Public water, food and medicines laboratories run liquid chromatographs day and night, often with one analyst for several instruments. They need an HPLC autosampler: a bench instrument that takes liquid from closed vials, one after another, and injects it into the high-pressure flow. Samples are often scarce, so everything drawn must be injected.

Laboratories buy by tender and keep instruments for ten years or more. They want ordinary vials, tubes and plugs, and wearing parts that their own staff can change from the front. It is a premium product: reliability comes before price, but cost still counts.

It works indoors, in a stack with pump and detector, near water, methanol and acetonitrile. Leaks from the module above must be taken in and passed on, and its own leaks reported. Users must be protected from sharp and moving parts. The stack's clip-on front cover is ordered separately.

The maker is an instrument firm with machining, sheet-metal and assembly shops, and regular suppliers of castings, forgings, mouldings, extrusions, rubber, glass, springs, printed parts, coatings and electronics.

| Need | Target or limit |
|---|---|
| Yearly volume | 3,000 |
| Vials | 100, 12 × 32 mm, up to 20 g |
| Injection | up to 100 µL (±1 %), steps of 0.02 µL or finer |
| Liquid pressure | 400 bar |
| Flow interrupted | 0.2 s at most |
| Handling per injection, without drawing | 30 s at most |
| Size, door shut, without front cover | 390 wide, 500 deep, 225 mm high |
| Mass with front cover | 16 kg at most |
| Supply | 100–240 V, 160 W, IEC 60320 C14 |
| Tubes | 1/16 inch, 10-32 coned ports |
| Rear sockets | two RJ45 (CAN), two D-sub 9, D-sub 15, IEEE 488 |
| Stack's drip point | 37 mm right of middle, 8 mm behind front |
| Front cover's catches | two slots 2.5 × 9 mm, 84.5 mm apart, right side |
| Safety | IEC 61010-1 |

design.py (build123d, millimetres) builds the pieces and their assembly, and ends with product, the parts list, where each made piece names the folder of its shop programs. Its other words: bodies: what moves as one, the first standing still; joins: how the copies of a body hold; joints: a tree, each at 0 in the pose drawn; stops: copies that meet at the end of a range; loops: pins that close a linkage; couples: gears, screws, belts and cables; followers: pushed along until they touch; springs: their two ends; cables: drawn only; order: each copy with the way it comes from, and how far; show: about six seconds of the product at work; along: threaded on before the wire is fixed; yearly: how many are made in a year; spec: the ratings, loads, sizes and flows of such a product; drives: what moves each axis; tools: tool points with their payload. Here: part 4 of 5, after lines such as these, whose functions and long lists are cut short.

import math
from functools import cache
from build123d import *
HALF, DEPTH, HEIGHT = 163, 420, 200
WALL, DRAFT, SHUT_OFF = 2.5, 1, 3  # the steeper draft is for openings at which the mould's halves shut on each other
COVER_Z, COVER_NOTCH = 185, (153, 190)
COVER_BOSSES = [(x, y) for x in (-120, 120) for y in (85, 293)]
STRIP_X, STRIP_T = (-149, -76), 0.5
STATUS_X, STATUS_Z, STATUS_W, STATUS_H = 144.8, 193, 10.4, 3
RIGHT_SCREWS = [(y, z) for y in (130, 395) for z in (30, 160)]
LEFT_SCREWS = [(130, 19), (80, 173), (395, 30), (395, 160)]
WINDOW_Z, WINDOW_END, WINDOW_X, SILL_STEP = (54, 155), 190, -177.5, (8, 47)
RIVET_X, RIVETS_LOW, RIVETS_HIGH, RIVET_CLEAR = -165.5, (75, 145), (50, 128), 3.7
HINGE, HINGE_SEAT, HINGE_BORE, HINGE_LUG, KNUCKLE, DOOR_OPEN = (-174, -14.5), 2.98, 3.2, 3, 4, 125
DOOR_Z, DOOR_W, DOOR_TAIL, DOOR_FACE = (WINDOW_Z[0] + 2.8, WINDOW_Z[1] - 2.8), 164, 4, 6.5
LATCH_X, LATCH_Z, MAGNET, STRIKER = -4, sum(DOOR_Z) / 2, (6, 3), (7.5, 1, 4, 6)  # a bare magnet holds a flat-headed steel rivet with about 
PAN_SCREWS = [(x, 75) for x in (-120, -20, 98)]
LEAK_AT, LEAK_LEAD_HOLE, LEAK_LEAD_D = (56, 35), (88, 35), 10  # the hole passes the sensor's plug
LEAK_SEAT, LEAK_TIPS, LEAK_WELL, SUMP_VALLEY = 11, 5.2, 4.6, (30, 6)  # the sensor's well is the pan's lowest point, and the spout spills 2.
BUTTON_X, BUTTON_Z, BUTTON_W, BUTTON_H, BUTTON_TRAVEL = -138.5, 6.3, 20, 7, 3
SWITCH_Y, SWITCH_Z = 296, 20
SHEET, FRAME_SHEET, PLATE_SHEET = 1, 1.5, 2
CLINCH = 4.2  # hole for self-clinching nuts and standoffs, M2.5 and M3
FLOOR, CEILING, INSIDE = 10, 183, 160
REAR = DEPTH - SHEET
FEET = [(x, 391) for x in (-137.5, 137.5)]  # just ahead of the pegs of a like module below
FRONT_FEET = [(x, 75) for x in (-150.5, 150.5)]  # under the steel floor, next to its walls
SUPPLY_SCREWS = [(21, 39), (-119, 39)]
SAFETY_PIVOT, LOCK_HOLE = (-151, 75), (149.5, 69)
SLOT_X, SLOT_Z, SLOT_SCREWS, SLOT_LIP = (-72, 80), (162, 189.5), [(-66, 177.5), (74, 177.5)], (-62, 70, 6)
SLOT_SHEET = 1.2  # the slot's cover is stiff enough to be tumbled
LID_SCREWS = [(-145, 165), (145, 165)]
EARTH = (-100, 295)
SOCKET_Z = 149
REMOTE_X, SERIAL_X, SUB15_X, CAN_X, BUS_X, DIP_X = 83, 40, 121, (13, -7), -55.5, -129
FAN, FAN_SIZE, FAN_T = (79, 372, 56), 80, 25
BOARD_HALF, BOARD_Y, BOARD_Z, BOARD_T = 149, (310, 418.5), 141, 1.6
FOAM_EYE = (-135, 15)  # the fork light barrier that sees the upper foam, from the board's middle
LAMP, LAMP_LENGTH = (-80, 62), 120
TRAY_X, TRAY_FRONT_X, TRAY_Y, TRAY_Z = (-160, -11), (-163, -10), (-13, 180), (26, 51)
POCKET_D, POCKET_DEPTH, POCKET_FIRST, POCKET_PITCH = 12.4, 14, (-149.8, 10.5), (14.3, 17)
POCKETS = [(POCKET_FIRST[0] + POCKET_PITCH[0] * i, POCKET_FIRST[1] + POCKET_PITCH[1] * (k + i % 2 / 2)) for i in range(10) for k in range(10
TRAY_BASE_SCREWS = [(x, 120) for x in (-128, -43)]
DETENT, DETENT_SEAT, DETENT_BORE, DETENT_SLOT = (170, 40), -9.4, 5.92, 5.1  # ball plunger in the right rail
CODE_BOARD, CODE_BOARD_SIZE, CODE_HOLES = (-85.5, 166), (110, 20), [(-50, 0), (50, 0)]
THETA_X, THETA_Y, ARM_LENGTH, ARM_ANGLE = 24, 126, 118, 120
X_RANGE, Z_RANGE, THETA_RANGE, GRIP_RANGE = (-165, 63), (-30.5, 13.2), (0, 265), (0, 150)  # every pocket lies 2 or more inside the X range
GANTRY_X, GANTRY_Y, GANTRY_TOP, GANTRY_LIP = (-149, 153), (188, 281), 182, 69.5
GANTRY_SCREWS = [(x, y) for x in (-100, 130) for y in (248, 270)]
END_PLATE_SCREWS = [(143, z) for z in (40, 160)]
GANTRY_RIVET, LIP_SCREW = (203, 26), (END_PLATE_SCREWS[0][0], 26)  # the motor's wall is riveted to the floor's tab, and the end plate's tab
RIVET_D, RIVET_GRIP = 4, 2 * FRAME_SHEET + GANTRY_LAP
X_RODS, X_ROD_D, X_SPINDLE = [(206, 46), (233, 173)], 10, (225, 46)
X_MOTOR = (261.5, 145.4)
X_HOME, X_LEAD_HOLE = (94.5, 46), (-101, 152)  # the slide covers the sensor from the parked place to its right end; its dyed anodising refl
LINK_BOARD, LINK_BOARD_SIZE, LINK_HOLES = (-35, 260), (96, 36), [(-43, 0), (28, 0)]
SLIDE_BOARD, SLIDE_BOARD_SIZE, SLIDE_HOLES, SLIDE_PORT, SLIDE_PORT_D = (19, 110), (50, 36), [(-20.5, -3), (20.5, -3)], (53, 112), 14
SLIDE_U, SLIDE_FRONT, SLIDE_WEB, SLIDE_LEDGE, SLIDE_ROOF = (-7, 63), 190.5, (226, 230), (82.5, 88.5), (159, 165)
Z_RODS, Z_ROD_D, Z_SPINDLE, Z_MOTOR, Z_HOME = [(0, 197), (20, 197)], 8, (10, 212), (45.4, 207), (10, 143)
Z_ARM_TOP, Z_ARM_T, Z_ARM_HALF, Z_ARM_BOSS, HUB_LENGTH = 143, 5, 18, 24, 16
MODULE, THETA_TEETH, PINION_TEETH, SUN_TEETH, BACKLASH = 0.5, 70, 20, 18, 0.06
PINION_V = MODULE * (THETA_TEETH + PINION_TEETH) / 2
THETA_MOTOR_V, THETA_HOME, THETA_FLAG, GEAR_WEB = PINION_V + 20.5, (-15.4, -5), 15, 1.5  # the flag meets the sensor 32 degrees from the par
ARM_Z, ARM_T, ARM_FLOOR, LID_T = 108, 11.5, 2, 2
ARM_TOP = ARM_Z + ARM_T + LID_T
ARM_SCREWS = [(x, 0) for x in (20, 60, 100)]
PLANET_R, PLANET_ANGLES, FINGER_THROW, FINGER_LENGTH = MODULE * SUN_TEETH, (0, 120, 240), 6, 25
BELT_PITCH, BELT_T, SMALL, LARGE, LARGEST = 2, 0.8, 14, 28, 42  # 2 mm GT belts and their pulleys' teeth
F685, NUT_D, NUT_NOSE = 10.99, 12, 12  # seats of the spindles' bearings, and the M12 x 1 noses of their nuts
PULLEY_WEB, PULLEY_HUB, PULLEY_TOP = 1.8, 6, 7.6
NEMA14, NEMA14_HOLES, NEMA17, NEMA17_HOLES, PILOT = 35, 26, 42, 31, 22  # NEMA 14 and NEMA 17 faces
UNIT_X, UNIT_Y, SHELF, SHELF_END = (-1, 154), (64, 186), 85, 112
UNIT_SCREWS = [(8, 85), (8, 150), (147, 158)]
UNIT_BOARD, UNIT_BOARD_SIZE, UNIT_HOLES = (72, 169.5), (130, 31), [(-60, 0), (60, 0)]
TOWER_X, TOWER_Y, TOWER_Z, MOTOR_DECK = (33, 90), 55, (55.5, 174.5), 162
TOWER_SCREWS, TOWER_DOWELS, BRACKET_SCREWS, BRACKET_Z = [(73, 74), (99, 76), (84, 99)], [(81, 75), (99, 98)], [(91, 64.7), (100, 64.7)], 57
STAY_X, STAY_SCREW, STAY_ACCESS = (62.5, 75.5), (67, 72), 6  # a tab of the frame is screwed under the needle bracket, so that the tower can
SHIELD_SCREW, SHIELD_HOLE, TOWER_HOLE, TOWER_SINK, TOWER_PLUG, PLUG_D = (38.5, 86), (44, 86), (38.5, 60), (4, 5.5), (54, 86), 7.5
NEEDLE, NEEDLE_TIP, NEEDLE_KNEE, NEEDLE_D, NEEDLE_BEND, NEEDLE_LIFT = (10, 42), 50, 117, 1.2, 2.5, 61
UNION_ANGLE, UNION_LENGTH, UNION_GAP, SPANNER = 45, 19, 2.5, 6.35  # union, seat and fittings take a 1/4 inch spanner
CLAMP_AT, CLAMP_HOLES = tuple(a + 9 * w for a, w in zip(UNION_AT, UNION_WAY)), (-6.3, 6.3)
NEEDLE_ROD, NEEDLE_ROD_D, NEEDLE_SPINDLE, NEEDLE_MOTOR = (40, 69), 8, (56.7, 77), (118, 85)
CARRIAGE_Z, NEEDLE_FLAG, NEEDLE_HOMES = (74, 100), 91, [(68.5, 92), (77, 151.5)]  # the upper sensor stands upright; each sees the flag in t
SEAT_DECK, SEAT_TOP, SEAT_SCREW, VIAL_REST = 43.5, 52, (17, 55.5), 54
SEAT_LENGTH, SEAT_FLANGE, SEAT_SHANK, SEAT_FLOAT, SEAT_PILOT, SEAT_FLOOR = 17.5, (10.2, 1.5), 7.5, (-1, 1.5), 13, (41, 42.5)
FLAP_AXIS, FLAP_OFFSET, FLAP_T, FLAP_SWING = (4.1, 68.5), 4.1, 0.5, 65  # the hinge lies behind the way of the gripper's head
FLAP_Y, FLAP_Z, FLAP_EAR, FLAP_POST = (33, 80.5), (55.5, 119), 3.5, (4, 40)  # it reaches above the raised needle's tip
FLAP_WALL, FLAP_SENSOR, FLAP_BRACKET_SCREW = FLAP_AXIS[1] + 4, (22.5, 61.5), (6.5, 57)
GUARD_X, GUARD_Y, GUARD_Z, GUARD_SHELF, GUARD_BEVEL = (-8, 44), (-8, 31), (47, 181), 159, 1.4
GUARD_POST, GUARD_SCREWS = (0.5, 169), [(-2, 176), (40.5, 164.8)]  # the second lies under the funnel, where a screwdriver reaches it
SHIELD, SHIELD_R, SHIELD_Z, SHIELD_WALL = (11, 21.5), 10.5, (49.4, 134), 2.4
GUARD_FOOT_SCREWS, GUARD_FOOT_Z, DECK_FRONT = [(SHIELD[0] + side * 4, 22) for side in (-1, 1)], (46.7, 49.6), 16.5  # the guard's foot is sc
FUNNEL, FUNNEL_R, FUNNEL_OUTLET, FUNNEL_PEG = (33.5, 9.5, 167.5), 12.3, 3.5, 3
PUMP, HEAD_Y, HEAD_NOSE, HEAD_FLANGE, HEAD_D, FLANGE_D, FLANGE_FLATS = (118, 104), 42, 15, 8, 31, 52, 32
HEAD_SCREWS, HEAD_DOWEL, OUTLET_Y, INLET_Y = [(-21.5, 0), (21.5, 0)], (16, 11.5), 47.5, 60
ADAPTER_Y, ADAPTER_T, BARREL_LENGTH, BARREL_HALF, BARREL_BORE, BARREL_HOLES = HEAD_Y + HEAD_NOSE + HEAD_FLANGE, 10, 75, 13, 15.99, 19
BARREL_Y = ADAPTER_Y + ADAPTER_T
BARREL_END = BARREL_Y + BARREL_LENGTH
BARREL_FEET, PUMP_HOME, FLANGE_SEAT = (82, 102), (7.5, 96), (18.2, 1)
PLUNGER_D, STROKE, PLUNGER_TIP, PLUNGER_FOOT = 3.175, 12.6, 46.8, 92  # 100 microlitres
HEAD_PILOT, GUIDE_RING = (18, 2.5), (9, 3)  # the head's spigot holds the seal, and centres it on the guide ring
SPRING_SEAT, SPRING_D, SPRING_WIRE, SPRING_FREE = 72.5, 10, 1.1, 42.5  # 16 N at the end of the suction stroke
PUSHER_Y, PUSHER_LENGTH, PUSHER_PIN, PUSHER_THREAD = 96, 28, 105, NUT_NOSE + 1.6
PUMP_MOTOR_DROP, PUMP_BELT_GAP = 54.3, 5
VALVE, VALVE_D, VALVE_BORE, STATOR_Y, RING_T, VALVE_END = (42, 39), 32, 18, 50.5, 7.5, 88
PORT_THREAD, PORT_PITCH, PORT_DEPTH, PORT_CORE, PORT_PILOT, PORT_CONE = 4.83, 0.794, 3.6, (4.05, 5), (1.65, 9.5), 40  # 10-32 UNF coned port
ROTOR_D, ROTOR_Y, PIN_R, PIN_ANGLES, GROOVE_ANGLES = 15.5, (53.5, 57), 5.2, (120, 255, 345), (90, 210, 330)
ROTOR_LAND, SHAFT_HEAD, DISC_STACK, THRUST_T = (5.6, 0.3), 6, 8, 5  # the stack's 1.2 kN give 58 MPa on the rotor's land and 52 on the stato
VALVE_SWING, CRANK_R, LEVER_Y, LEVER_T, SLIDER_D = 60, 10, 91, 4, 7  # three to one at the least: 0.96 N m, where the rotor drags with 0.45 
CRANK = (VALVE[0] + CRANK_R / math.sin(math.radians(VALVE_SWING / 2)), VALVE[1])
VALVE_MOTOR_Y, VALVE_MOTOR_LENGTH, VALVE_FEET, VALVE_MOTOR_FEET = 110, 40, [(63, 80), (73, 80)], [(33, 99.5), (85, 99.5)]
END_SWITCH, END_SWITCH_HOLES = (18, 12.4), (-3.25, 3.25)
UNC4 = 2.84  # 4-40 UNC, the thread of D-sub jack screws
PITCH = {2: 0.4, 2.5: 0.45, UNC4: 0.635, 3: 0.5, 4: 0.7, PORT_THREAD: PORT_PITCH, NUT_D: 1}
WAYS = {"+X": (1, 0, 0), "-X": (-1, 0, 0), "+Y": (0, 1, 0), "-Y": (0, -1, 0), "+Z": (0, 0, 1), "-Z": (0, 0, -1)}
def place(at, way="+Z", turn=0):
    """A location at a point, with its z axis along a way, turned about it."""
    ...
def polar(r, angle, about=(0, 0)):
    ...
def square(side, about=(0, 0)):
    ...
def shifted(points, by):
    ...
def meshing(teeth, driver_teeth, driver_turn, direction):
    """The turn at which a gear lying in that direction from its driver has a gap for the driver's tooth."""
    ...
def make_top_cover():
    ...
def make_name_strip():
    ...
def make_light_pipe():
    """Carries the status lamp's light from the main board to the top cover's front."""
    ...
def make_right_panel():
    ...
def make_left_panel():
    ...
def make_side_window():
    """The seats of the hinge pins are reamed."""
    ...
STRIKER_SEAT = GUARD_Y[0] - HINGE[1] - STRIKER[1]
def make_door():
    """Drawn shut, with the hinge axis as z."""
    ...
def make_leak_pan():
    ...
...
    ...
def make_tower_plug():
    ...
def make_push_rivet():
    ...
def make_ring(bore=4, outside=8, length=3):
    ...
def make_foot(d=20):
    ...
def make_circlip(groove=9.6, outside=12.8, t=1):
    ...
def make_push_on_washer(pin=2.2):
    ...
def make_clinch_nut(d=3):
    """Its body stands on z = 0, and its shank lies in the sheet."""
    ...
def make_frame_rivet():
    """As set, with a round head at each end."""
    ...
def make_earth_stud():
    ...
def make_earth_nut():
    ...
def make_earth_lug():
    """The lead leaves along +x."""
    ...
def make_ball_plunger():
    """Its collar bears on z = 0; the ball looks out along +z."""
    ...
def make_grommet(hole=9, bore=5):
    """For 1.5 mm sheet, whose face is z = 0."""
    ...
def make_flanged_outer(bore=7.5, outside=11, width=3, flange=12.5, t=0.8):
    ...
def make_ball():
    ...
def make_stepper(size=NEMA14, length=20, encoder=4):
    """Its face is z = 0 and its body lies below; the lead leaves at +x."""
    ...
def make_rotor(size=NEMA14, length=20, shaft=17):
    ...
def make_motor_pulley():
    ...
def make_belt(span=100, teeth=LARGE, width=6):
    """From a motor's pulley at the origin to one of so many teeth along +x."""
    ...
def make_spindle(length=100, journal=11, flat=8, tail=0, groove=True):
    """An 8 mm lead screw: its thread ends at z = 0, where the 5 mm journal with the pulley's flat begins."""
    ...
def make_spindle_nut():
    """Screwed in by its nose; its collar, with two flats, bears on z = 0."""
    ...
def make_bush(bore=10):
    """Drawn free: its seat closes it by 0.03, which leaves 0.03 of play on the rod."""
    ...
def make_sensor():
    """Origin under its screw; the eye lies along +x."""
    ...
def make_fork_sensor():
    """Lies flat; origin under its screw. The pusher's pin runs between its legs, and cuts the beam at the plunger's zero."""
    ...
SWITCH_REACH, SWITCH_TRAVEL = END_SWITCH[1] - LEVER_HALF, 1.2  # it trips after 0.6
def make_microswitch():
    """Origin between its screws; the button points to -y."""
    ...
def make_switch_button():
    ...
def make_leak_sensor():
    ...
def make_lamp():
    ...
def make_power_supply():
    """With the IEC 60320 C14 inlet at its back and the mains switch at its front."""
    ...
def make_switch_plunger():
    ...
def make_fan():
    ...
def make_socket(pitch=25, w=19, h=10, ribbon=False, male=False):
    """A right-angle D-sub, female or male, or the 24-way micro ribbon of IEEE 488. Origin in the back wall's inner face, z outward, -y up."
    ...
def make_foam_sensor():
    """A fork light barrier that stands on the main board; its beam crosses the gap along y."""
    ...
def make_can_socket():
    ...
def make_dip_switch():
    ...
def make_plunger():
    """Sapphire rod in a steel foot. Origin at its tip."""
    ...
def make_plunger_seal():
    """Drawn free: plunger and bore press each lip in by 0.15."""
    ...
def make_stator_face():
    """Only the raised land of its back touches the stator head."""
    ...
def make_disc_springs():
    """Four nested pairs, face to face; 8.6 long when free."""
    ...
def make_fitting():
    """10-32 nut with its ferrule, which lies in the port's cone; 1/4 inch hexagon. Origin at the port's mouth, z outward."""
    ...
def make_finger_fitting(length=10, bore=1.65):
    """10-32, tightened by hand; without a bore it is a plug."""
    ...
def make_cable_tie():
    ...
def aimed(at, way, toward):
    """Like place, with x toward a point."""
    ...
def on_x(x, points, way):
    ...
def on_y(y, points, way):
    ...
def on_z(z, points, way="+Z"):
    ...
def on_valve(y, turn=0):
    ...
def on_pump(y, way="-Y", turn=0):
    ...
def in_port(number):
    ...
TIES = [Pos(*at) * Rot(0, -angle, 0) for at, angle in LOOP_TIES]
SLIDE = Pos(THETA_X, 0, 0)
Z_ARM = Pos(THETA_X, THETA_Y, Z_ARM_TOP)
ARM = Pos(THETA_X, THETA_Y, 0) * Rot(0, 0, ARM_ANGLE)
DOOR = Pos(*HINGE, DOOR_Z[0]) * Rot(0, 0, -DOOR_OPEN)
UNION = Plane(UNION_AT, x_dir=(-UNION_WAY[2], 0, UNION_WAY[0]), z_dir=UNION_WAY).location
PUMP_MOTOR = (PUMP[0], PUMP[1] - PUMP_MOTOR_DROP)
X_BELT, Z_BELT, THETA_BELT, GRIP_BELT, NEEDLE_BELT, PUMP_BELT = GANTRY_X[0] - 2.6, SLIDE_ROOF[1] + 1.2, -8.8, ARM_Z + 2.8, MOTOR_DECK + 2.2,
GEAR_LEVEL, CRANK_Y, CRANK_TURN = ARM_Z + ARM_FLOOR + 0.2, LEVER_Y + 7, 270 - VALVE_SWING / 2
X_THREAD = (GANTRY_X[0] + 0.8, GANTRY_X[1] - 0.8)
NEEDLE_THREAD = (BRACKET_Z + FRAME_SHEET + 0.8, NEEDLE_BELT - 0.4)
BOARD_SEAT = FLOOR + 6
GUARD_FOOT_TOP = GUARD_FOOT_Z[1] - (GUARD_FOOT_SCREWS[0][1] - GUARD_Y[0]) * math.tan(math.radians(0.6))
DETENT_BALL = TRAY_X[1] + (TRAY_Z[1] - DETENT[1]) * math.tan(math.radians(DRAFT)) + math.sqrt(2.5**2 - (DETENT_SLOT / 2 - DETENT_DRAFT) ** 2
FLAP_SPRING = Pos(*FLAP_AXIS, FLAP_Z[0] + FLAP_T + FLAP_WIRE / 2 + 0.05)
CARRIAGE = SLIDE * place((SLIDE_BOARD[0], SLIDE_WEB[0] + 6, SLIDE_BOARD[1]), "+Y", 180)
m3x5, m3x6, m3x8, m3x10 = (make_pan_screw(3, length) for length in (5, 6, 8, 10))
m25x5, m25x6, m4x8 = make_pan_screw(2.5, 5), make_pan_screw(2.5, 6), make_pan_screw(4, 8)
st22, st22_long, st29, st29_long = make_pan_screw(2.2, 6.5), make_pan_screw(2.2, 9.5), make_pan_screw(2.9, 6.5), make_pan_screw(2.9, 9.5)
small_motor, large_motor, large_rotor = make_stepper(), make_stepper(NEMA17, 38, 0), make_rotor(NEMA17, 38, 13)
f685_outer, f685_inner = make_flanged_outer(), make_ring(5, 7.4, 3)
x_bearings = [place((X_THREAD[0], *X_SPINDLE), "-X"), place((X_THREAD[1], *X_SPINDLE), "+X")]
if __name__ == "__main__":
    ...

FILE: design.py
    z_bearings = [SLIDE * place((*Z_SPINDLE, SLIDE_ROOF[0] - 0.8)), SLIDE * place((*Z_SPINDLE, SLIDE_ROOF[1] + 0.8), "-Z")]
    needle_bearings = [place((*NEEDLE_SPINDLE, NEEDLE_THREAD[0]), "-Z"), place((*NEEDLE_SPINDLE, TOWER_Z[1] - FRAME_SHEET - 0.8))]
    theta_bearings = [Z_ARM * Pos(0, 0, z - HUB_LENGTH) for z in (1, 6)]
    x_motor, z_motor = place((GANTRY_X[0], *X_MOTOR), "-X"), SLIDE * place((*Z_MOTOR, SLIDE_ROOF[0]))
    theta_motor, grip_motor = Z_ARM * place((0, THETA_MOTOR_V, 0), "-Z"), Z_ARM * place((0, 0, 0), "-Z")
    needle_motor, pump_motor, valve_motor = place((*NEEDLE_MOTOR, MOTOR_DECK)), place((PUMP_MOTOR[0], BARREL_END, PUMP_MOTOR[1]), "+Y"), place((CRANK[0], VALVE_MOTOR_Y, CRANK[1]), "-Y", CRANK_TURN - 180)
    crank, rotor_turn = place((CRANK[0], CRANK_Y + CRANK_T, CRANK[1]), "-Y", CRANK_TURN), -VALVE_SWING / 2
    planets = [ARM * Pos(x, y, 0) * Rot(0, 0, a) for (x, y), a in zip(PLANETS, PLANET_ANGLES)]
    sensors = [
        place((X_HOME[0], GANTRY_Y[0] + FRAME_SHEET, X_HOME[1]), "+Y", 180),
        SLIDE * place((Z_HOME[0], SLIDE_WEB[0], Z_HOME[1]), "-Y", 90),
        Z_ARM * place((*THETA_HOME, -Z_ARM_T), "-Z", -90),
        *[at * Rot(0, 0, turn) for at, turn in zip(on_x(TOWER_X[1] - FRAME_SHEET, NEEDLE_HOMES, "-X"), (0, -90))],
        place((FLAP_SENSOR[0], FLAP_WALL + SHEET, FLAP_SENSOR[1]), "+Y", 180),
    ]
    fork, roller = Pos(PUMP[0] + PUMP_HOME[0], PUMP_HOME[1], PUMP[1] + BARREL_HALF), crank * Pos(CRANK_R, 0, CRANK_T + ROLLER_SEAT)
    clinch_nuts = [
        *on_z(FLOOR - SHEET, FLOOR_NUTS, "-Z"), *on_y(REAR, REAR_NUTS, "-Y"),
        *on_z(FLOOR, VALVE_FEET + VALVE_MOTOR_FEET, "-Z"), *on_z(SEAT_DECK - FRAME_SHEET, [SEAT_SCREW, FLAP_BRACKET_SCREW], "-Z"),
        *on_x(TOWER_X[1] - FRAME_SHEET, TOWER_SCREWS, "-X"), *on_y(TOWER_Y + FRAME_SHEET, [SHIELD_SCREW], "+Y"), *on_x(TOWER_X[1] - 2 * FRAME_SHEET, BRACKET_SCREWS, "-X"),
        *on_z(BRACKET_Z + FRAME_SHEET, [STAY_SCREW]), *on_z(SEAT_DECK, [FLAP_AXIS], "-Z"),
    ]
    pulleys = [place((X_BELT, *X_SPINDLE), "-X"), SLIDE * place((*Z_SPINDLE, Z_BELT)), place((*NEEDLE_SPINDLE, NEEDLE_BELT)), on_pump(PUMP_BELT, "+Y")]
    switches = [place((x, VALVE_END + PLATE_SHEET + 5.8 * (side > 0), z), "-Y" if side > 0 else "+Y", VALVE_SWING / 2) for side in (-1, 1) for x, z in [on_lever(*END_SWITCH, side)]]
    assembly = Compound(children=[
        Location() * make_chassis(),  # Chassis-1
        *[at * make_clinch_nut() for at in clinch_nuts],  # Clinch nut
        *[at * make_clinch_nut(2.5) for at in on_x(TOWER_X[1], NEEDLE_HOMES, "+X") + on_y(FLAP_WALL, [FLAP_SENSOR], "-Y")],  # Sensor nut
        Pos(*EARTH, FLOOR - SHEET) * make_earth_stud(),  # Earth stud-1
        Pos(*EARTH, FLOOR) * make_earth_lug(),  # Earth lug-1
        Pos(*EARTH, FLOOR + 0.8) * make_ring(4.3, 8, 0.5),  # Earth washer-1
        Pos(*EARTH, FLOOR + 1.3) * make_earth_nut(),  # Earth nut-1
        *[at * make_foot() for at in on_z(FLOOR - SHEET, FEET)],  # Foot
        *[at * make_foot(16) for at in on_z(FLOOR - SHEET, FRONT_FEET)],  # Front foot
        Location() * make_left_panel(),  # Left panel-1
        Location() * make_right_panel(),  # Right panel-1
        *[at * st29_long for at in on_x(-INSIDE, LEFT_SCREWS, "+X") + on_x(INSIDE, RIGHT_SCREWS, "-X")],  # Panel screw
        Location() * make_side_window(),  # Side window-1
        *[at * make_push_rivet() for at in on_z(WINDOW_Z[0] + 2.35, [(RIVET_X, y) for y in RIVETS_LOW]) + on_z(WINDOW_Z[1] - 2.35, [(RIVET_X, y) for y in RIVETS_HIGH], "-Z")],  # Push rivet
        DOOR * make_door(),  # Door-1
        DOOR * place((LATCH_X - HINGE[0], STRIKER_SEAT, LATCH_Z - DOOR_Z[0]), "+Y") * make_door_striker(),  # Door striker-1
        *[at * make_dowel(3, 10) for at in on_z(WINDOW_Z[0] + 0.2 - HINGE_LUG, [HINGE]) + on_z(WINDOW_Z[1] - 0.2 + HINGE_LUG, [HINGE], "-Z")],  # Hinge pin
        Location() * make_leak_pan(),  # Leak pan-1
        *[at * st29 for at in on_z(FLOOR, PAN_SCREWS)],  # Pan screw
        Pos(*LEAK_AT, LEAK_SEAT) * make_leak_sensor(),  # Leak sensor-1
        Location() * make_power_supply(),  # Power supply-1
        Pos(BUTTON_X, SWITCH_Y, SWITCH_Z) * make_switch_plunger(),  # Switch plunger-1
        *[at * m4x8 for at in on_y(DEPTH, SUPPLY_SCREWS, "+Y")],  # Supply screw
        Pos(BUTTON_X, 0, BUTTON_Z) * make_push_rod(),  # Push rod-1
        Pos(BUTTON_X, SWITCH_Y, SWITCH_Z + 3) * make_push_on_washer(3),  # Rod washer-1
        Pos(BUTTON_X, ROD_FRONT - 3, BUTTON_Z) * make_power_button(),  # Power button-1
        Pos(SAFETY_PIVOT[0], DEPTH, SAFETY_PIVOT[1]) * make_safety_lever(),  # Safety lever-1
        place((SAFETY_PIVOT[0], DEPTH + SHEET, SAFETY_PIVOT[1]), "+Y") * m3x5,  # Safety lever screw-1
        Pos(0, DEPTH, 0) * make_slot_cover(),  # Slot cover-1
        *[at * make_thumb_screw() for at in on_y(DEPTH + SLOT_SHEET, SLOT_SCREWS, "+Y")],  # Thumb screw
        Location() * make_lower_foam(),  # Lower foam-1
        place((FAN[0], FAN[1] + FAN_T, FAN[2]), "-Y") * make_fan(),  # Fan-1
        Pos(*MAIN_BOARD, BOARD_Z) * make_main_board(),  # Main board-1
        Pos(*MAIN_BOARD, BOARD_Z) * Pos(*FOAM_EYE, BOARD_T) * make_foam_sensor(),  # Foam sensor-1
        place((REMOTE_X, REAR, SOCKET_Z), "+Y") * make_socket(*SOCKETS[0][1:]),  # Remote socket-1
        place((SERIAL_X, REAR, SOCKET_Z), "+Y") * make_socket(*SOCKETS[1][1:], male=True),  # Serial socket-1
        place((SUB15_X, REAR, SOCKET_Z), "+Y") * make_socket(*SOCKETS[2][1:]),  # Cooler socket-1
        place((BUS_X, REAR, SOCKET_Z), "+Y") * make_socket(*SOCKETS[3][1:], True),  # Bus socket-1
        *[place((x, REAR, SOCKET_Z), "+Y") * make_can_socket() for x in CAN_X],  # CAN socket
        place((DIP_X, REAR, SOCKET_Z), "+Y", 0) * make_dip_switch(),  # Configuration switch-1
        *[at * make_jack_screw() for at in on_y(DEPTH, JACK_SCREWS[:6], "+Y")],  # Jack screw
        *[at * make_jack_screw(3, 6.35, 7, 3.5) for at in on_y(DEPTH, JACK_SCREWS[6:], "+Y")],  # Bus jack screw
        Location() * make_upper_foam(),  # Upper foam-1
        Location() * make_top_plate(),  # Top plate-1
        *[at * st29 for at in on_y(DEPTH, LID_SCREWS, "+Y")],  # Top plate screw
        Location() * make_top_cover(),  # Top cover-1
        *[at * st29_long for at in on_z(CEILING, COVER_BOSSES, "-Z")],  # Cover screw
        Pos(STRIP_X[0], STRIP_T + 0.03, COVER_Z + 0.3) * Rot(90 - DRAFT, 0, 0) * make_name_strip(),  # Name strip-1
        Pos(STATUS_X, 0, STATUS_Z) * make_light_pipe(),  # Light pipe-1
        Pos(*LAMP, CEILING) * make_lamp(),  # Bay lamp-1
        Location() * make_tray_base(),  # Tray base-1
        *[at * m3x5 for at in on_z(FLOOR + 2, TRAY_BASE_SCREWS)],  # Tray base screw
        Pos(*CODE_BOARD, TRAY_Z[0]) * make_tray_code_board(),  # Tray code board-1
        *[at * st29_long for at in on_z(TRAY_Z[0] + BOARD_T, shifted(CODE_HOLES, CODE_BOARD))],  # Code board screw
        place((DETENT_SEAT, *DETENT), "-X") * make_ball_plunger(),  # Tray detent-1
        Pos(DETENT_BALL, *DETENT) * make_ball(),  # Tray detent ball-1
        Location() * make_tray(),  # Tray-1

        Location() * make_transport_frame(),  # Transport frame-1
        place((GANTRY_X[0] - FRAME_SHEET, *GANTRY_RIVET), "-X") * make_frame_rivet(),  # Frame rivet-1
        *[at * make_clinch_nut() for at in on_y(GANTRY_Y[1], END_PLATE_SCREWS, "-Y") + on_y(GANTRY_Y[0] + 2 * FRAME_SHEET, [LIP_SCREW], "+Y")],  # Transport nut
        place((X_HOME[0], GANTRY_Y[0], X_HOME[1]), "-Y") * make_clinch_nut(2.5),  # Transport sensor nut-1
        *[at * make_ring(3, CLINCH, 6) for at in on_z(FLOOR, shifted(LINK_HOLES, LINK_BOARD))],  # Transport standoff
        place((X_LEAD_HOLE[0], GANTRY_Y[1], X_LEAD_HOLE[1]), "+Y") * make_grommet(),  # Motor lead grommet-1
        *[at * m3x5 for at in on_z(FLOOR + FRAME_SHEET, GANTRY_SCREWS)],  # Transport screw
        Location() * make_end_plate(),  # End plate-1
        *[at * m3x5 for at in on_y(GANTRY_Y[1] + 2 * FRAME_SHEET, END_PLATE_SCREWS, "+Y") + on_y(GANTRY_Y[0], [LIP_SCREW], "-Y")],  # End plate screw
        *[at * make_ring(3, CLINCH, 6) for at in on_z(FLOOR, shifted(UNIT_HOLES, UNIT_BOARD)) + [CARRIAGE * at for at in on_z(-6, SLIDE_HOLES)]],  # Standoff
        Pos(*LINK_BOARD, BOARD_SEAT) * make_transport_board(),  # Transport board-1
        Pos(*UNIT_BOARD, BOARD_SEAT) * make_sampling_board(),  # Sampling board-1
        CARRIAGE * make_carriage_board(),  # Carriage board-1
        *[at * m3x6 for at in on_z(BOARD_SEAT + BOARD_T, shifted(LINK_HOLES, LINK_BOARD) + shifted(UNIT_HOLES, UNIT_BOARD)) + [CARRIAGE * at for at in on_z(BOARD_T, SLIDE_HOLES)]],  # Board screw
        *[at * make_sensor() for at in sensors],  # Home sensor
        fork * make_fork_sensor(),  # Metering sensor-1
        *[at * Pos(0, 0, 2) * m25x5 for at in sensors + [fork]],  # Sensor screw
        *[at * make_x_rod() for at in on_x(GANTRY_X[0], X_RODS, "+X")],  # X rod
        *[at * m4x8 for at in on_x(GANTRY_X[0] - FRAME_SHEET, X_RODS, "-X") + on_x(GANTRY_X[1] + FRAME_SHEET, X_RODS, "+X")],  # Rod screw
        *[at * f685_outer for at in x_bearings + z_bearings + needle_bearings],  # Spindle bearing
        *[at * f685_inner for at in x_bearings + z_bearings + needle_bearings],  # Spindle bearing race
        x_bearings[0] * make_spindle(X_THREAD[1] - X_THREAD[0], 11, 8, 3),  # X spindle-1
        SLIDE * place((SLIDE_U[1], *X_SPINDLE), "+X") * make_spindle_nut(),  # X nut-1
        x_motor * small_motor,  # X motor-1
        x_motor * make_rotor(shaft=10.5),  # X rotor-1
        *[at * make_button_screw() for at in on_x(GANTRY_X[0] - FRAME_SHEET, square(NEMA14_HOLES, X_MOTOR), "-X")],  # X motor screw
        aimed((X_BELT, *X_MOTOR), "-X", (X_BELT, *X_SPINDLE)) * make_belt(math.dist(X_MOTOR, X_SPINDLE)),  # X belt-1
        *[at * make_spindle_pulley() for at in pulleys[:3]],  # Spindle pulley

        *[pulleys[k] * Pos(0, 0, PULLEY_HUB) * make_circlip(4.8, 7.2, 0.6) for k in (0, 1, 3)],  # Pulley circlip
        pulleys[2] * Pos(0, 0, PULLEY_HUB) * make_ring(5.1, 7, 2),  # Pulley sleeve-1
        place((X_BELT, *X_MOTOR), "-X") * make_motor_pulley(),  # Motor pulley-1
        SLIDE * place((*Z_MOTOR, Z_BELT)) * make_motor_pulley(),  # Motor pulley-2
        Z_ARM * place((0, THETA_MOTOR_V, THETA_BELT), "-Z") * make_motor_pulley(),  # Motor pulley-3
        Pos(THETA_X, THETA_Y, GRIP_BELT) * make_motor_pulley(),  # Motor pulley-4
        place((*NEEDLE_MOTOR, NEEDLE_BELT)) * make_motor_pulley(),  # Motor pulley-5
        place((PUMP_MOTOR[0], PUMP_BELT, PUMP_MOTOR[1]), "+Y") * make_motor_pulley(),  # Motor pulley-6

        SLIDE * make_x_slide(),  # X slide-1
        *[SLIDE * at * make_bush() for at in on_x(SLIDE_U[0] + 10, X_RODS[:1], "-X") + on_x(SLIDE_U[1] - 10, X_RODS, "+X")],  # X bush
        *[SLIDE * at * make_z_rod() for at in on_z(SLIDE_LEDGE[0], Z_RODS)],  # Z rod
        z_bearings[0] * make_spindle(53, 15.6),  # Z spindle-1
        Z_ARM * Pos(*Z_ARM_NUT, 0) * make_spindle_nut(),  # Z nut-1
        *[at * small_motor for at in (z_motor, theta_motor)],  # Axis motor
        *[at * make_rotor() for at in (z_motor, theta_motor)],  # Axis rotor
        *[SLIDE * at * m3x10 for at in on_z(SLIDE_ROOF[1], square(NEMA14_HOLES, Z_MOTOR))],  # Z motor screw
        SLIDE * aimed((*Z_MOTOR, Z_BELT), "+Z", (*Z_SPINDLE, Z_BELT)) * make_belt(math.dist(Z_MOTOR, Z_SPINDLE)),  # Z belt-1

        Z_ARM * make_z_arm(),  # Z arm-1
        *[Z_ARM * at * make_bush(Z_ROD_D) for at in on_z(-10, Z_ARM_RODS) + on_z(10 - Z_ARM_BOSS, Z_ARM_RODS, "-Z")],  # Z bush
        *[at * make_ring(12.96, 19, 5) for at in theta_bearings],  # Theta bearing
        *[at * make_ring(10, 12.9, 5) for at in theta_bearings],  # Theta bearing race
        Z_ARM * Pos(0, 0, 11 - HUB_LENGTH) * make_bearing_spacer(),  # Bearing spacer-1
        ARM * Pos(0, 0, ARM_TOP + GEAR_WEB) * make_theta_shaft(),  # Theta shaft-1
        Z_ARM * Pos(0, 0, 11 - HUB_LENGTH) * make_circlip(),  # Circlip-1
        grip_motor * small_motor,  # Grip motor-1
        grip_motor * make_rotor(shaft=32),  # Grip rotor-1
        *[Z_ARM * at * m3x8 for at in on_z(-Z_ARM_T, square(NEMA14_HOLES) + square(NEMA14_HOLES, (0, THETA_MOTOR_V)), "-Z")],  # Arm motor screw
        Z_ARM * Pos(0, PINION_V, -20.2) * Rot(0, 0, meshing(PINION_TEETH, THETA_TEETH, ARM_ANGLE, 90)) * make_theta_pinion(),  # Theta pinion-1
        Z_ARM * Pos(0, PINION_V, -20.25) * make_pinion_pin(),  # Pinion pin-1
        Z_ARM * aimed((0, THETA_MOTOR_V, THETA_BELT), "-Z", (0, 0, THETA_BELT)) * make_belt(THETA_MOTOR_V - PINION_V),  # Theta belt-1
        ARM * Pos(0, 0, ARM_TOP) * make_theta_gear(),  # Theta gear-1
        ARM * Pos(0, 0, ARM_Z + ARM_T) * make_arm_lid(),  # Arm lid-1
        *[ARM * at * m25x6 for at in on_z(ARM_Z + ARM_T, HUB_SCREWS, "-Z")],  # Hub screw
        ARM * Pos(0, 0, ARM_Z) * make_gripper_arm(),  # Gripper arm-1
        *[ARM * at * st22 for at in on_z(ARM_Z, ARM_SCREWS, "-Z")],  # Arm screw
        ARM * Pos(0, 0, GRIP_BELT) * make_belt(ARM_LENGTH, SMALL, 3.5),  # Grip belt-1
        ARM * Pos(ARM_LENGTH, 0, GEAR_LEVEL) * Rot(0, 0, 180 / SUN_TEETH) * make_sun_gear(),  # Sun gear-1
        *[at * Pos(0, 0, GEAR_LEVEL) * make_planet_gear() for at in planets],  # Planet gear
        *[at * Pos(0, 0, GEAR_LEVEL + 3) * make_push_on_washer() for at in planets],  # Push-on washer
        *[at * Pos(0, 0, ARM_Z - 0.2) * make_finger() for at in planets],  # Finger
        *[at * Pos(-FINGER_THROW, 0, ARM_Z - 1.4 - FINGER_LENGTH) * make_finger_cap() for at in planets],  # Finger cap

        Location() * make_sampling_frame(),  # Sampling frame-1
        place((LEAK_LEAD_HOLE[0], UNIT_Y[0], LEAK_LEAD_HOLE[1]), "+Y") * make_grommet(LEAK_LEAD_D, 3),  # Sensor lead grommet-1
        *[at * m3x5 for at in on_z(FLOOR + FRAME_SHEET, UNIT_SCREWS)],  # Sampling frame screw
        Location() * make_needle_tower(),  # Needle tower-1
        *[at * m3x5 for at in on_x(TOWER_X[1] + FRAME_SHEET, TOWER_SCREWS, "+X") + on_x(TOWER_X[1], BRACKET_SCREWS, "+X") + on_z(BRACKET_Z - FRAME_SHEET, [STAY_SCREW], "-Z")],  # Tower screw
        *[at * make_dowel(3, 6) for at in on_x(TOWER_X[1] - 3, TOWER_DOWELS, "+X")],  # Tower dowel
        place((TOWER_PLUG[0], TOWER_Y, TOWER_PLUG[1]), "+Y") * make_tower_plug(),  # Tower plug-1
        Location() * make_needle_bracket(),  # Needle bracket-1
        Pos(*NEEDLE_ROD, BRACKET_Z + FRAME_SHEET) * make_needle_rod(),  # Needle rod-1
        *[at * make_button_screw(8) for at in on_z(BRACKET_Z, [NEEDLE_ROD], "-Z") + on_z(TOWER_Z[1], [NEEDLE_ROD])],  # Needle rod screw
        Pos(*NEEDLE_SPINDLE, NEEDLE_THREAD[1]) * make_spindle(NEEDLE_THREAD[1] - NEEDLE_THREAD[0], 11.4, 11.4, 3, False),  # Needle spindle-1
        Pos(*NEEDLE_SPINDLE, CARRIAGE_Z[1]) * make_spindle_nut(),  # Needle nut-1
        Location() * make_needle_arm(),  # Needle arm-1
        *[at * make_bush(NEEDLE_ROD_D) for at in on_z(CARRIAGE_Z[1] - 10, [NEEDLE_ROD]) + on_z(CARRIAGE_Z[0] + 10, [NEEDLE_ROD], "-Z")],  # Needle bush
        Pos(*NEEDLE, NEEDLE_TIP) * make_needle(),  # Needle-1
        UNION * make_needle_union(),  # Needle union-1
        place((CLAMP_AT[0], CHEEK_Y - SPANNER, CLAMP_AT[2]), "-Y", 90 - UNION_ANGLE) * make_needle_clamp(),  # Needle clamp-1
        *[at * make_pan_screw(2.5, 8) for at in on_y(CHEEK_Y - SPANNER - CLAMP_T, CLAMP_SCREWS, "-Y")],  # Clamp screw
        *[at * large_motor for at in (needle_motor, pump_motor)],  # Sampling motor
        *[at * large_rotor for at in (needle_motor, pump_motor)],  # Sampling rotor
        valve_motor * Rot(0, 0, 180 - CRANK_TURN) * make_stepper(NEMA17, VALVE_MOTOR_LENGTH, 0),  # Valve motor-1
        valve_motor * make_rotor(NEMA17, VALVE_MOTOR_LENGTH, 13),  # Valve rotor-1
        *[at * m3x5 for at in on_z(MOTOR_DECK + FRAME_SHEET, square(NEMA17_HOLES, NEEDLE_MOTOR)) + on_y(BARREL_END + PLATE_SHEET, square(NEMA17_HOLES, PUMP_MOTOR), "+Y") + on_y(VALVE_MOTOR_Y - PLATE_SHEET, square(NEMA17_HOLES, CRANK), "-Y")],  # Motor screw
        aimed((*NEEDLE_MOTOR, NEEDLE_BELT), "+Z", (*NEEDLE_SPINDLE, NEEDLE_BELT)) * make_belt(math.dist(NEEDLE_MOTOR, NEEDLE_SPINDLE)),  # Needle belt-1
        Pos(*NEEDLE, SEAT_DECK) * make_seat_adapter(),  # Seat adapter-1
        Pos(*NEEDLE, SEAT_TOP) * make_needle_seat(),  # Needle seat-1
        Pos(*NEEDLE, SEAT_INSERT_Z[1]) * make_seat_insert(),  # Seat insert-1
        Pos(*NEEDLE, SEAT_SPRING_Z[0]) * make_seat_spring(),  # Seat spring-1
        Pos(*NEEDLE, SEAT_CLIP_Z - 0.7) * make_seat_clip(),  # Seat clip-1
        Pos(*SEAT_SCREW, FLAP_FOOT + 2) * m3x8,  # Seat screw-1
        Location() * make_flap_bracket(),  # Flap bracket-1
        Pos(*FLAP_BRACKET_SCREW, FLAP_FOOT) * m3x5,  # Flap bracket screw-1
        Pos(*FLAP_AXIS, 0) * make_safety_flap(),  # Safety flap-1
        Pos(*FLAP_AXIS, FLAP_FOOT) * make_shoulder_screw(),  # Flap post-1
        Pos(*FLAP_AXIS, FLAP_FOOT) * make_ring(FLAP_POST[0] + 0.2, 6, FLAP_Z[0] - FLAP_FOOT),  # Flap spacer-1
        FLAP_SPRING * make_flap_spring(),  # Flap spring-1
        Location() * make_safety_cover(),  # Safety cover-1
        place((SHIELD_SCREW[0], TOWER_Y - SHIELD_WALL + 0.04, SHIELD_SCREW[1]), "-Y") * m3x6,  # Safety cover screw-1
        Location() * make_station_guard(),  # Station guard-1
        *[at * st22_long for at in on_y(GUARD_Y[1], GUARD_SCREWS, "-Y")],  # Guard screw
        *[at * make_ring(3, CLINCH, 5) for at in on_z(SEAT_DECK - FRAME_SHEET, GUARD_FOOT_SCREWS)],  # Guard standoff
        *[at * m3x6 for at in on_z(GUARD_FOOT_TOP, GUARD_FOOT_SCREWS)],  # Guard foot screw
        place((LATCH_X, GUARD_Y[0], LATCH_Z), "+Y") * make_ring(0, *MAGNET),  # Door magnet-1
        Pos(*FUNNEL) * make_leak_funnel(),  # Leak funnel-1
        place((FUNNEL[0], GUARD_Y[1] + 2.2, FUNNEL[2] + FUNNEL_PEG), "+Y") * st22,  # Funnel screw-1
        Location() * make_leak_hose(),  # Leak hose-1
        *[at * make_cable_tie() for at in TIES],  # Cable tie

        on_pump(ADAPTER_Y) * make_metering_head(),  # Metering head-1
        *[on_pump(ADAPTER_Y - HEAD_FLANGE) * Pos(*at) * make_cap_screw() for at in HEAD_SCREWS],  # Head screw
        on_pump(ADAPTER_Y + 6) * Pos(*HEAD_DOWEL) * make_dowel(3, 14),  # Head dowel-1
        on_pump(BARREL_Y) * make_metering_adapter(),  # Metering adapter-1
        *[on_pump(ADAPTER_Y + 3.3) * Pos(*at) * make_cap_screw(3, 12) for at in square(BARREL_HOLES)],  # Adapter screw
        on_pump(ADAPTER_Y + HEAD_PILOT[1]) * make_plunger_seal(),  # Plunger seal-1
        on_pump(ADAPTER_Y + HEAD_PILOT[1], "+Y") * make_ring(PLUNGER_D + 0.04, GUIDE_RING[0] - 0.02, GUIDE_RING[1]),  # Guide ring-1
        on_pump(PLUNGER_TIP, "+Y") * make_plunger(),  # Plunger-1
        on_pump(SPRING_SEAT, "+Y") * make_plunger_spring(),  # Plunger spring-1
        Pos(PUMP[0], BARREL_Y, PUMP[1]) * make_metering_barrel(),  # Metering barrel-1
        *[at * m3x6 for at in on_z(SHELF - FRAME_SHEET, BARREL_SCREWS, "-Z") + on_y(BARREL_END + PLATE_SHEET, square(BARREL_HOLES, PUMP), "+Y")],  # Barrel screw
        on_pump(PUSHER_Y, "+Y") * make_pusher(),  # Pusher-1
        on_pump(PUSHER_Y + 0.5) * make_ball(),  # Pusher ball-1
        Pos(PUMP[0], PUSHER_PIN, PUMP[1] + 4.4) * make_dowel(3, 12),  # Pusher pin-1
        on_pump(PUSHER_Y + PUSHER_LENGTH, "+Y") * make_spindle_nut(),  # Metering nut-1
        on_pump(BARREL_END - 10, "+Y") * make_spindle(25, 22.6, 12.6),  # Metering spindle-1
        on_pump(BARREL_END - 5) * make_ring(8.56, 16, 5),  # Metering bearing-1
        on_pump(BARREL_END - 5) * make_ring(5, 8.5, 5),  # Metering bearing race-1
        on_pump(BARREL_END) * make_flanged_outer(8.56, 16, 5, 18, 1),  # Locating bearing-1
        on_pump(BARREL_END) * make_ring(5, 8.5, 5),  # Locating bearing race-1
        Pos(PUMP[0], BARREL_END, PUMP[1]) * make_metering_plate(),  # Metering plate-1
        pulleys[3] * make_metering_pulley(),  # Metering pulley-1
        aimed((PUMP[0], PUMP_BELT, PUMP_MOTOR[1]), "+Y", (PUMP[0], PUMP_BELT, PUMP[1])) * make_belt(PUMP_MOTOR_DROP, LARGEST),  # Metering belt-1

        on_valve(STATOR_Y) * make_stator_head(),  # Stator head-1
        *[on_valve(STATOR_Y - STATOR_FLANGE) * Pos(*at) * make_cap_screw(4, 20) for at in BOLTS],  # Stator bolt
        on_valve(ROTOR_Y[0]) * make_stator_face(),  # Stator face-1
        on_valve(STATOR_Y + RING_T) * make_stator_ring(),  # Stator ring-1
        on_valve(STATOR_Y + RING_T + 2.25) * Pos(*VALVE_DOWEL) * make_dowel(2, 12),  # Stator dowel-1
        on_valve(ROTOR_Y[1], rotor_turn) * make_rotor_seal(),  # Rotor seal-1
        *[on_valve(ROTOR_Y[1] + 3, rotor_turn) * Pos(*at) * make_dowel() for at in DRIVE_PINS],  # Drive pin
        on_valve(ROTOR_Y[1] + 4.5) * make_ring(ROTOR_D - 0.06, VALVE_BORE + 0.08, 3),  # Isolation seal-1
        on_valve(SHAFT_END, rotor_turn) * make_valve_shaft(),  # Valve shaft-1
        on_valve(VALVE_END - NUT_LENGTH - THRUST_T) * make_disc_springs(),  # Disc springs-1
        on_valve(VALVE_END - NUT_LENGTH - 1.5) * make_ring(8, 15.8, THRUST_T - 1.5),  # Thrust bearing race-1
        on_valve(VALVE_END - NUT_LENGTH) * make_ring(8.2, 16, 1.48),  # Thrust bearing-1
        on_valve(VALVE_END) * make_adjusting_nut(),  # Adjusting nut-1
        on_valve(VALVE_END) * make_valve_body(),  # Valve body-1
        Location() * make_valve_bracket(),  # Valve bracket-1
        *[at * m3x6 for at in on_y(VALVE_END + PLATE_SHEET, shifted(MOUNTS, VALVE), "+Y")],  # Valve screw
        on_valve(LEVER_Y + LEVER_T, rotor_turn) * make_valve_lever(),  # Valve lever-1
        on_valve(SHAFT_END - CROSS_PIN, rotor_turn) * place((0, -6, 0), "+Y") * make_dowel(2, 12),  # Cross pin-1
        *[at * make_microswitch() for at in switches],  # End switch
        *[at * Pos(0, -out, 0) * make_switch_button() for at, out in zip(switches, (0, SWITCH_TRAVEL))],  # End switch button
        *[at * make_pan_screw(2, 8) for at in on_y(VALVE_END + PLATE_SHEET + 5.8, SWITCH_SCREWS, "+Y")],  # Switch screw
        Location() * make_valve_motor_bracket(),  # Valve motor bracket-1
        *[at * m3x6 for at in on_z(FLOOR + FRAME_SHEET + PLATE_SHEET, VALVE_FEET + VALVE_MOTOR_FEET)],  # Bracket screw
        crank * make_valve_crank(),  # Valve crank-1
        crank * place((-8, 0, CRANK_T / 2), "-X") * make_set_screw(),  # Crank screw-1
        crank * Pos(CRANK_R, 0, CRANK_T) * make_valve_slider(),  # Valve slider-1
        roller * make_ring(4.36, SLIDER_D, 3),  # Valve roller-1
        roller * make_ring(3, 4.3, 3),  # Valve roller race-1
        in_port(1) * make_finger_fitting(),  # Inlet fitting-1
        in_port(3) * make_finger_fitting(5, 0),  # Port plug-1
        *[at * make_fitting() for at in [in_port(n) for n in (2, 4, 5)] + [on_pump(ADAPTER_Y) * place(at, tuple(-c for c in WAYS[way])) for at, way in HEAD_PORTS] + [UNION * Pos(0, 0, UNION_LENGTH), place((*NEEDLE, SEAT_TOP - SEAT_LENGTH), "-Z")]],  # Fitting
    ])


# ---------------------------------------------------------------- product

def copies(name, *numbers):
    """copies("Pin", 1, 3) are Pin-1 and Pin-3; a range gives a run of them."""
    return [f"{name}-{k}" for n in numbers or (1,) for k in (n if isinstance(n, range) else (n,))]


def first(n, start=1):
    return range(start, start + n)


def one(*names):
    return [name if name[-1].isdigit() or name[0] == "@" else name + "-1" for name in names]


def put(what, way=None, travel=30, **more):
    step = {"put": one(what) if isinstance(what, str) else what, **more}
    return {**step, "from": list(WAYS.get(way, way)), "travel": travel} if way else step


def group(name, *steps):
    return {"group": name, "steps": list(steps)}


def made(name, material, finish, **more):
    return {name: {"folder": name.lower().replace(" ", "_"), "material": material, "finish": finish, **more}}


def bought(what, *names, **more):
    return {name: {"bought": what, **more} for name in names}


def thread(male, d, start, end, pitch=None):
    return {"male": male, "d": d, "pitch": pitch or PITCH[d], "from": list(start), "to": list(end)}


def stepper(what, case, rotor, holes, grams):
    taps = [thread(False, 3, (x, y, 0), (x, y, -4.5)) for x, y in square(holes)]
    return {**bought(what, case, finish="#1c1c1e paint" if holes == NEMA14_HOLES else "#5a5a60 paint", material="steel", grams=0.75 * grams, threads=taps), **bought(what, rotor, finish="steel", material="steel", grams=0.25 * grams)}


def lead_screw(axis, lead):
    what = f"lead screw 8 x {lead} with machined ends and thread-mount nut M12 x 1"
    return {**bought(what, f"{axis} spindle", finish="stainless steel", material="stainless steel"),
            **bought(what, f"{axis} nut", finish="#d8cfa0 plastic", material="acetal (POM)", threads=[thread(True, NUT_D, (0, 0, 0), (0, 0, -NUT_NOSE))])}


def belt(name, span, teeth, width=6):
    length = 2 * span + (SMALL + teeth) * BELT_PITCH / 2 + ((teeth - SMALL) * BELT_PITCH / math.pi) ** 2 / (4 * span)
    return bought(f"toothed belt GT2 {2 * round(length / 2)} x {width}", name, finish="black rubber", material="rubber")


def socket(what, name, pitch, d=UNC4):
    return bought(what, name, finish="steel", material="steel", grams=round(0.4 * pitch), threads=[thread(False, d, (x, 0, 0), (x, 0, -6)) for x in (-pitch / 2, pitch / 2)])


def hinge(name, on, at, axis, moves=None, **more):
    return {"name": name, "type": "hinge", "on": on, "moves": moves or name, "at": list(at), "axis": list(WAYS[axis]), **more}


def slide(name, on, at, axis, travel, moves=None, **more):
    return {"name": name, "type": "slide", "on": on, "moves": moves or name, "at": list(at), "axis": list(WAYS[axis]), "range": list(travel), **more}


def switch_slide(name, side, travel):
    """An end switch's button, which its spring pushes toward the lever."""
    (x, z), (dx, dz) = on_lever(END_SWITCH[0] + 2, LEVER_HALF + 2, side), polar(-side, side * VALVE_SWING / 2 + 90)
    return {"name": name, "type": "slide", "on": "frame", "moves": name, "at": [x, LEVER_Y + LEVER_T / 2, z], "axis": [dx, 0, dz], "range": list(travel)}


def pressed(host, *guests):
    return [[guest, *one(host), "press"] for guest in one(*guests)]


def screw_drive(axis, name, lead, motor_pulley, pulley):
    """The spindle follows its slide, and the rotor follows the spindle through the belt."""
    return [{"follows": f"{axis} spindle", "drive": axis, "ratio": -360 / lead, "between": one(f"{name} spindle", f"{name} nut"), "unit": True},
            {"follows": f"{axis} rotor", "drive": f"{axis} spindle", "between": one(motor_pulley, pulley), "belt": f"{name} belt-1"}]


def reach(x, y, side):
    """X and theta that bring the fingers over a point, with the swing axis to its right (1) or left (-1)."""
    run = side * math.sqrt(ARM_LENGTH**2 - (y - THETA_Y) ** 2)
    return {"x": round(x + run - THETA_X, 1), "theta": round((math.degrees(math.atan2(y - THETA_Y, -run)) - ARM_ANGLE) % 360, 1)}


def on_arm(u, v, z):
    return tuple((ARM * Pos(u, v, z)).position)


PALE, SMOKE, BLACK, GALVANISED, STAINLESS = "#e4e1ea plastic", "#1e2848 clear", "#141416 plastic", "galvanised steel DX51D", "stainless steel"
POM, NYLON, S303, S316 = "acetal (POM)", "PA6-GF30", "stainless steel 303", "stainless steel 316"
HARD_CLINCH = {"finish": STAINLESS, "material": "hardened stainless steel"}  # the grade of clinch part that is sold for stainless sheet
PORT_MALE = [thread(True, PORT_THREAD, (0, 0, 2.6), (0, 0, -3.3))]
ROLLER_AT = (polar(CRANK_R, CRANK_TURN, CRANK)[0], LEVER_Y + LEVER_T / 2, polar(CRANK_R, CRANK_TURN, CRANK)[1])
POCKET, STATION = reach(*POCKETS[43], 1), reach(*NEEDLE, -1)
AT_VIAL, OVER_VIALS, NEEDLE_DIP, HOLD, RELEASE = Z_RANGE[0], 5, 9, 52, 64  # the fingers meet a vial at 58; the caps then squeeze it by 0.6, or clear it by 0.6

ON_REST = AT_VIAL + VIAL_REST - (TRAY_Z[1] - POCKET_DEPTH)
# The vial comes straight along x from TURN_IN; it is lowered at APPROACH, 14.9 from the nearest pocket, and then passes under the needle 1 above its rest
TURN_IN, APPROACH, AT_NEEDLE = 40, 17.5, ON_REST + 1

PIECES = {
    **made("Top cover", "PC-ABS V0", PALE), **made("Left panel", "PC-ABS V0", PALE), **made("Right panel", "PC-ABS V0", PALE), **made("Leak pan", "PP", PALE),
    **made("Power button", "PC-ABS V0", PALE), **made("Name strip", "PC", PALE), **made("Light pipe", "acrylic", "#202020 clear"),
    **made("Side window", "PC", SMOKE), **made("Door", "PC", SMOKE), **made("Station guard", "PC", SMOKE), **made("Safety cover", "PC", SMOKE),
    **made("Leak funnel", "PP", BLACK), **made("Tray", "PP", "#5f6266 plastic"), **made("Tray base", "PP", "#26272a plastic"),
    **made("Chassis", GALVANISED, "zinc steel"), **made("Top plate", GALVANISED, "zinc steel"), **made("Slot cover", GALVANISED, "zinc steel"), **made("Safety lever", GALVANISED, "zinc steel"),
    **made("Push rod", "stainless steel 304", STAINLESS), **made("Lower foam", "foam", "#303030 plastic"), **made("Upper foam", "foam", "#303030 plastic"),
    **made("Main board", "FR4", "green"), **made("Transport board", "FR4", "green"), **made("Carriage board", "FR4", "green"), **made("Sampling board", "FR4", "green"), **made("Tray code board", "FR4", "green"),
    **made("Transport frame", "stainless steel 304", STAINLESS), **made("End plate", "stainless steel 304", STAINLESS),
    **made("X rod", "hardened shaft steel", "steel"), **made("Z rod", "hardened shaft steel", "steel"), **made("Needle rod", "hardened shaft steel", "steel"),
    **made("X slide", "aluminium 6063-T6", "black anodised"), **made("Z arm", "aluminium A380", "aluminium"),
    **made("Theta shaft", S303, STAINLESS), **made("Pinion pin", S303, STAINLESS), **made("Bearing spacer", "aluminium 6061-T6", "aluminium"), **made("Theta gear", POM, "white plastic"), **made("Theta pinion", POM, "white plastic"),
    **made("Spindle pulley", POM, BLACK), **made("Metering pulley", POM, BLACK),
    **made("Gripper arm", NYLON, BLACK), **made("Arm lid", NYLON, BLACK), **made("Finger", NYLON, BLACK), **made("Finger cap", "silicone", "#6a6c78 plastic"),
    **made("Sun gear", POM, BLACK), **made("Planet gear", POM, "white plastic"),
    **made("Sampling frame", GALVANISED, "zinc steel"), **made("Needle tower", GALVANISED, "zinc steel"), **made("Needle bracket", GALVANISED, "zinc steel"),
    **made("Needle arm", "aluminium A380", "aluminium"), **made("Needle clamp", "stainless steel 304", STAINLESS), **made("Needle", S316, STAINLESS), **made("Needle union", S316, STAINLESS),
    **made("Needle seat", S316, STAINLESS), **made("Seat spring", "stainless steel 304", STAINLESS), **made("Seat adapter", "PP", BLACK),
    **made("Safety flap", "stainless steel 304", STAINLESS), **made("Flap spring", "stainless steel 304", STAINLESS), **made("Flap bracket", GALVANISED, "zinc steel"),
    **made("Metering head", S316, STAINLESS), **made("Metering adapter", "aluminium 6061-T6", "aluminium"), **made("Metering barrel", "aluminium 6063-T6", "aluminium"),
    **made("Pusher", "brass C360", "brass"), **made("Plunger spring", "stainless steel 304", STAINLESS), **made("Metering plate", GALVANISED, "zinc steel"),
    **made("Stator head", S316, STAINLESS), **made("Stator ring", S303, STAINLESS), **made("Valve shaft", S303, STAINLESS),
    **made("Valve body", S303, STAINLESS, threads=[thread(False, VALVE_BORE, (0, 0, 0), (0, 0, NUT_LENGTH + 1), 1)]),
    **made("Adjusting nut", "brass C360", "brass", threads=[thread(True, VALVE_BORE, (0, 0, 0), (0, 0, NUT_LENGTH), 1)]),
    **made("Valve lever", "stainless steel 304", STAINLESS), **made("Valve crank", "aluminium 6061-T6", "aluminium"), **made("Valve slider", "brass C360", "brass"),
    **made("Valve bracket", GALVANISED, "zinc steel"), **made("Valve motor bracket", GALVANISED, "zinc steel"),

    # Machine screws in the drives, and the spindles' nuts, go in with thread lock.
    **bought("TAPPING 2.9x9.5", "Panel screw", "Cover screw", "Code board screw"), **bought("TAPPING 2.2x9.5", "Guard screw"), **bought("TAPPING 2.9x6.5", "Pan screw", "Top plate screw"),
    **bought("TAPPING 2.2x6.5", "Arm screw", "Funnel screw"), **bought("ISO7045 M2x8", "Switch screw"),
    **bought("ISO7045 M2.5x5", "Sensor screw"), **bought("ISO7045 M2.5x6", "Hub screw"), **bought("ISO7045 M2.5x8", "Clamp screw"),
    **bought("ISO7045 M3x5", "Transport screw", "End plate screw", "Sampling frame screw", "Tower screw", "Safety lever screw", "Tray base screw", "Motor screw", "Flap bracket screw"),
    **bought("ISO7045 M3x6", "Board screw", "Barrel screw", "Valve screw", "Bracket screw", "Guard foot screw", "Safety cover screw"), **bought("ISO7045 M3x8", "Arm motor screw", "Seat screw"), **bought("ISO7045 M3x10", "Z motor screw"),
    **bought("ISO7045 M4x8", "Supply screw", "Rod screw"), **bought("ISO7380 M3x5", "X motor screw"), **bought("ISO7380 M3x8", "Needle rod screw"), **bought("ISO4026 M3x6", "Crank screw"),
    **bought("ISO4762 M4x16", "Head screw"),
    **bought("ISO4762 M3x12", "Adapter screw"), **bought("CLINCH M3", "Clinch nut"), **bought("CLINCH M2.5", "Sensor nut"),
    **bought(f"RIVET {RIVET_D}x{RIVET_GRIP:g}", "Frame rivet"),
    **bought("CLINCH M3", "Transport nut", **HARD_CLINCH), **bought("CLINCH M2.5", "Transport sensor nut", **HARD_CLINCH), **bought("STANDOFF M3x6", "Transport standoff", **HARD_CLINCH),
    **bought("STUD M4x10", "Earth stud"), **bought("ISO4032 M4", "Earth nut"), **bought("ring terminal M4", "Earth lug", finish="steel", material="copper"),
    **bought("serrated lock washer DIN 6798 A 4.3", "Earth washer", finish="zinc steel", material="spring steel"),
    **bought("ISO4762 M4x20", "Stator bolt"),
    **bought("grooved pin ISO 8741 3 x 10", "Hinge pin", finish="steel", material="steel"),
    **bought("ISO2338 3x14", "Head dowel"), **bought("ISO2338 3x12", "Pusher pin"), **bought("ISO2338 2x12", "Stator dowel", "Cross pin"), **bought("ISO2338 2x6", "Drive pin"), **bought("ISO2338 3x6", "Tower dowel"),
    **bought("self-clinching flush plug 7.5 x 1.5", "Tower plug", finish="zinc steel", material="steel"),
    **bought("flat head rivet DIN 7338 A 4 x 6", "Door striker", finish="zinc steel", material="steel"), **bought("DIN6799 6", "Seat clip"),
    **bought("shoulder screw 4 x 40, M3", "Flap post", finish=STAINLESS, material="stainless steel", threads=[thread(True, 3, (0, 0, 0), (0, 0, -4.5))]), **bought("spacer 4.2 x 6 x 11", "Flap spacer", finish=BLACK, material="PA6"),
    **bought("STANDOFF M3x6", "Standoff"), **bought("STANDOFF M3x5", "Guard standoff"), **bought("FOOT 20x9", "Foot"), **bought("FOOT 16x9", "Front foot"),
    **bought("MAGNET 6x3", "Door magnet"), **bought("stainless ball 5, hardened 440C", "Pusher ball", finish="steel", material="stainless steel"),
    **bought("BEARING 6800", "Theta bearing", "Theta bearing race"), **bought("BEARING 625", "Metering bearing", "Metering bearing race"), **bought("BEARING 683", "Valve roller", "Valve roller race"),
    **bought("flanged ball bearing F685 5 x 11 x 3", "Spindle bearing", "Spindle bearing race", finish="steel", material="steel"),
    **bought("flanged ball bearing F625 5 x 16 x 5", "Locating bearing", "Locating bearing race", finish="steel", material="steel"),
    **bought("thrust ball bearing F8-16M 8 x 16 x 5", "Thrust bearing", "Thrust bearing race", finish="steel", material="steel"),
    **bought("circlip DIN 471 10 x 1", "Circlip", finish="blackened steel", material="spring steel", flexible=True),
    **bought("circlip DIN 471 5 x 0.6", "Pulley circlip", finish="blackened steel", material="spring steel", flexible=True), **bought("spacer 5 x 7 x 2", "Pulley sleeve", finish="steel", material="steel"),
    **bought("ball plunger 6 x 7, press fit with collar, 6 to 12 N", "Tray detent", "Tray detent ball", finish="steel", material="stainless steel"),
    **bought("push-on retaining washer for a 3 pin", "Rod washer", finish="blackened steel", material="spring steel", flexible=True),
    **bought("push-on retaining washer for a 2.2 pin", "Push-on washer", finish="blackened steel", material="spring steel", flexible=True),
    **bought("split grommet 5 x 9 x 1.5", "Motor lead grommet", finish="black rubber", material="rubber"), **bought("split grommet 3 x 10 x 1.5", "Sensor lead grommet", finish="black rubber", material="rubber"),
    **bought("plain bush 10 x 12 x 10", "X bush", finish="#d8cfa0 plastic", material=POM), **bought("plain bush 8 x 10 x 10", "Z bush", "Needle bush", finish="#d8cfa0 plastic", material=POM),
    **bought("nylon snap rivet 3 x 7.5", "Push rivet", finish="white plastic", material="PA6"),
    **bought("slotted thumb screw M3 x 5", "Thumb screw", finish="steel", material="steel", threads=[thread(True, 3, (0, 0, 0), (0, 0, -5))]),
    **bought("D-sub jack screw 4-40 UNC x 5", "Jack screw", finish="steel", material="steel", threads=[thread(True, UNC4, (0, 0, 0), (0, 0, -5))]),
    **bought("IEEE 488 jack screw, M3.5 inside, M3 x 5", "Bus jack screw", finish="blackened steel", material="steel", threads=[thread(True, 3, (0, 0, 0), (0, 0, -5))]),
    **stepper("stepper motor NEMA 14, 0.8 A 0.06 N m, optical encoder, shaft 10.5", "X motor", "X rotor", NEMA14_HOLES, 125),
    **stepper("stepper motor NEMA 14, 0.8 A 0.06 N m, optical encoder, shaft 17", "Axis motor", "Axis rotor", NEMA14_HOLES, 125),
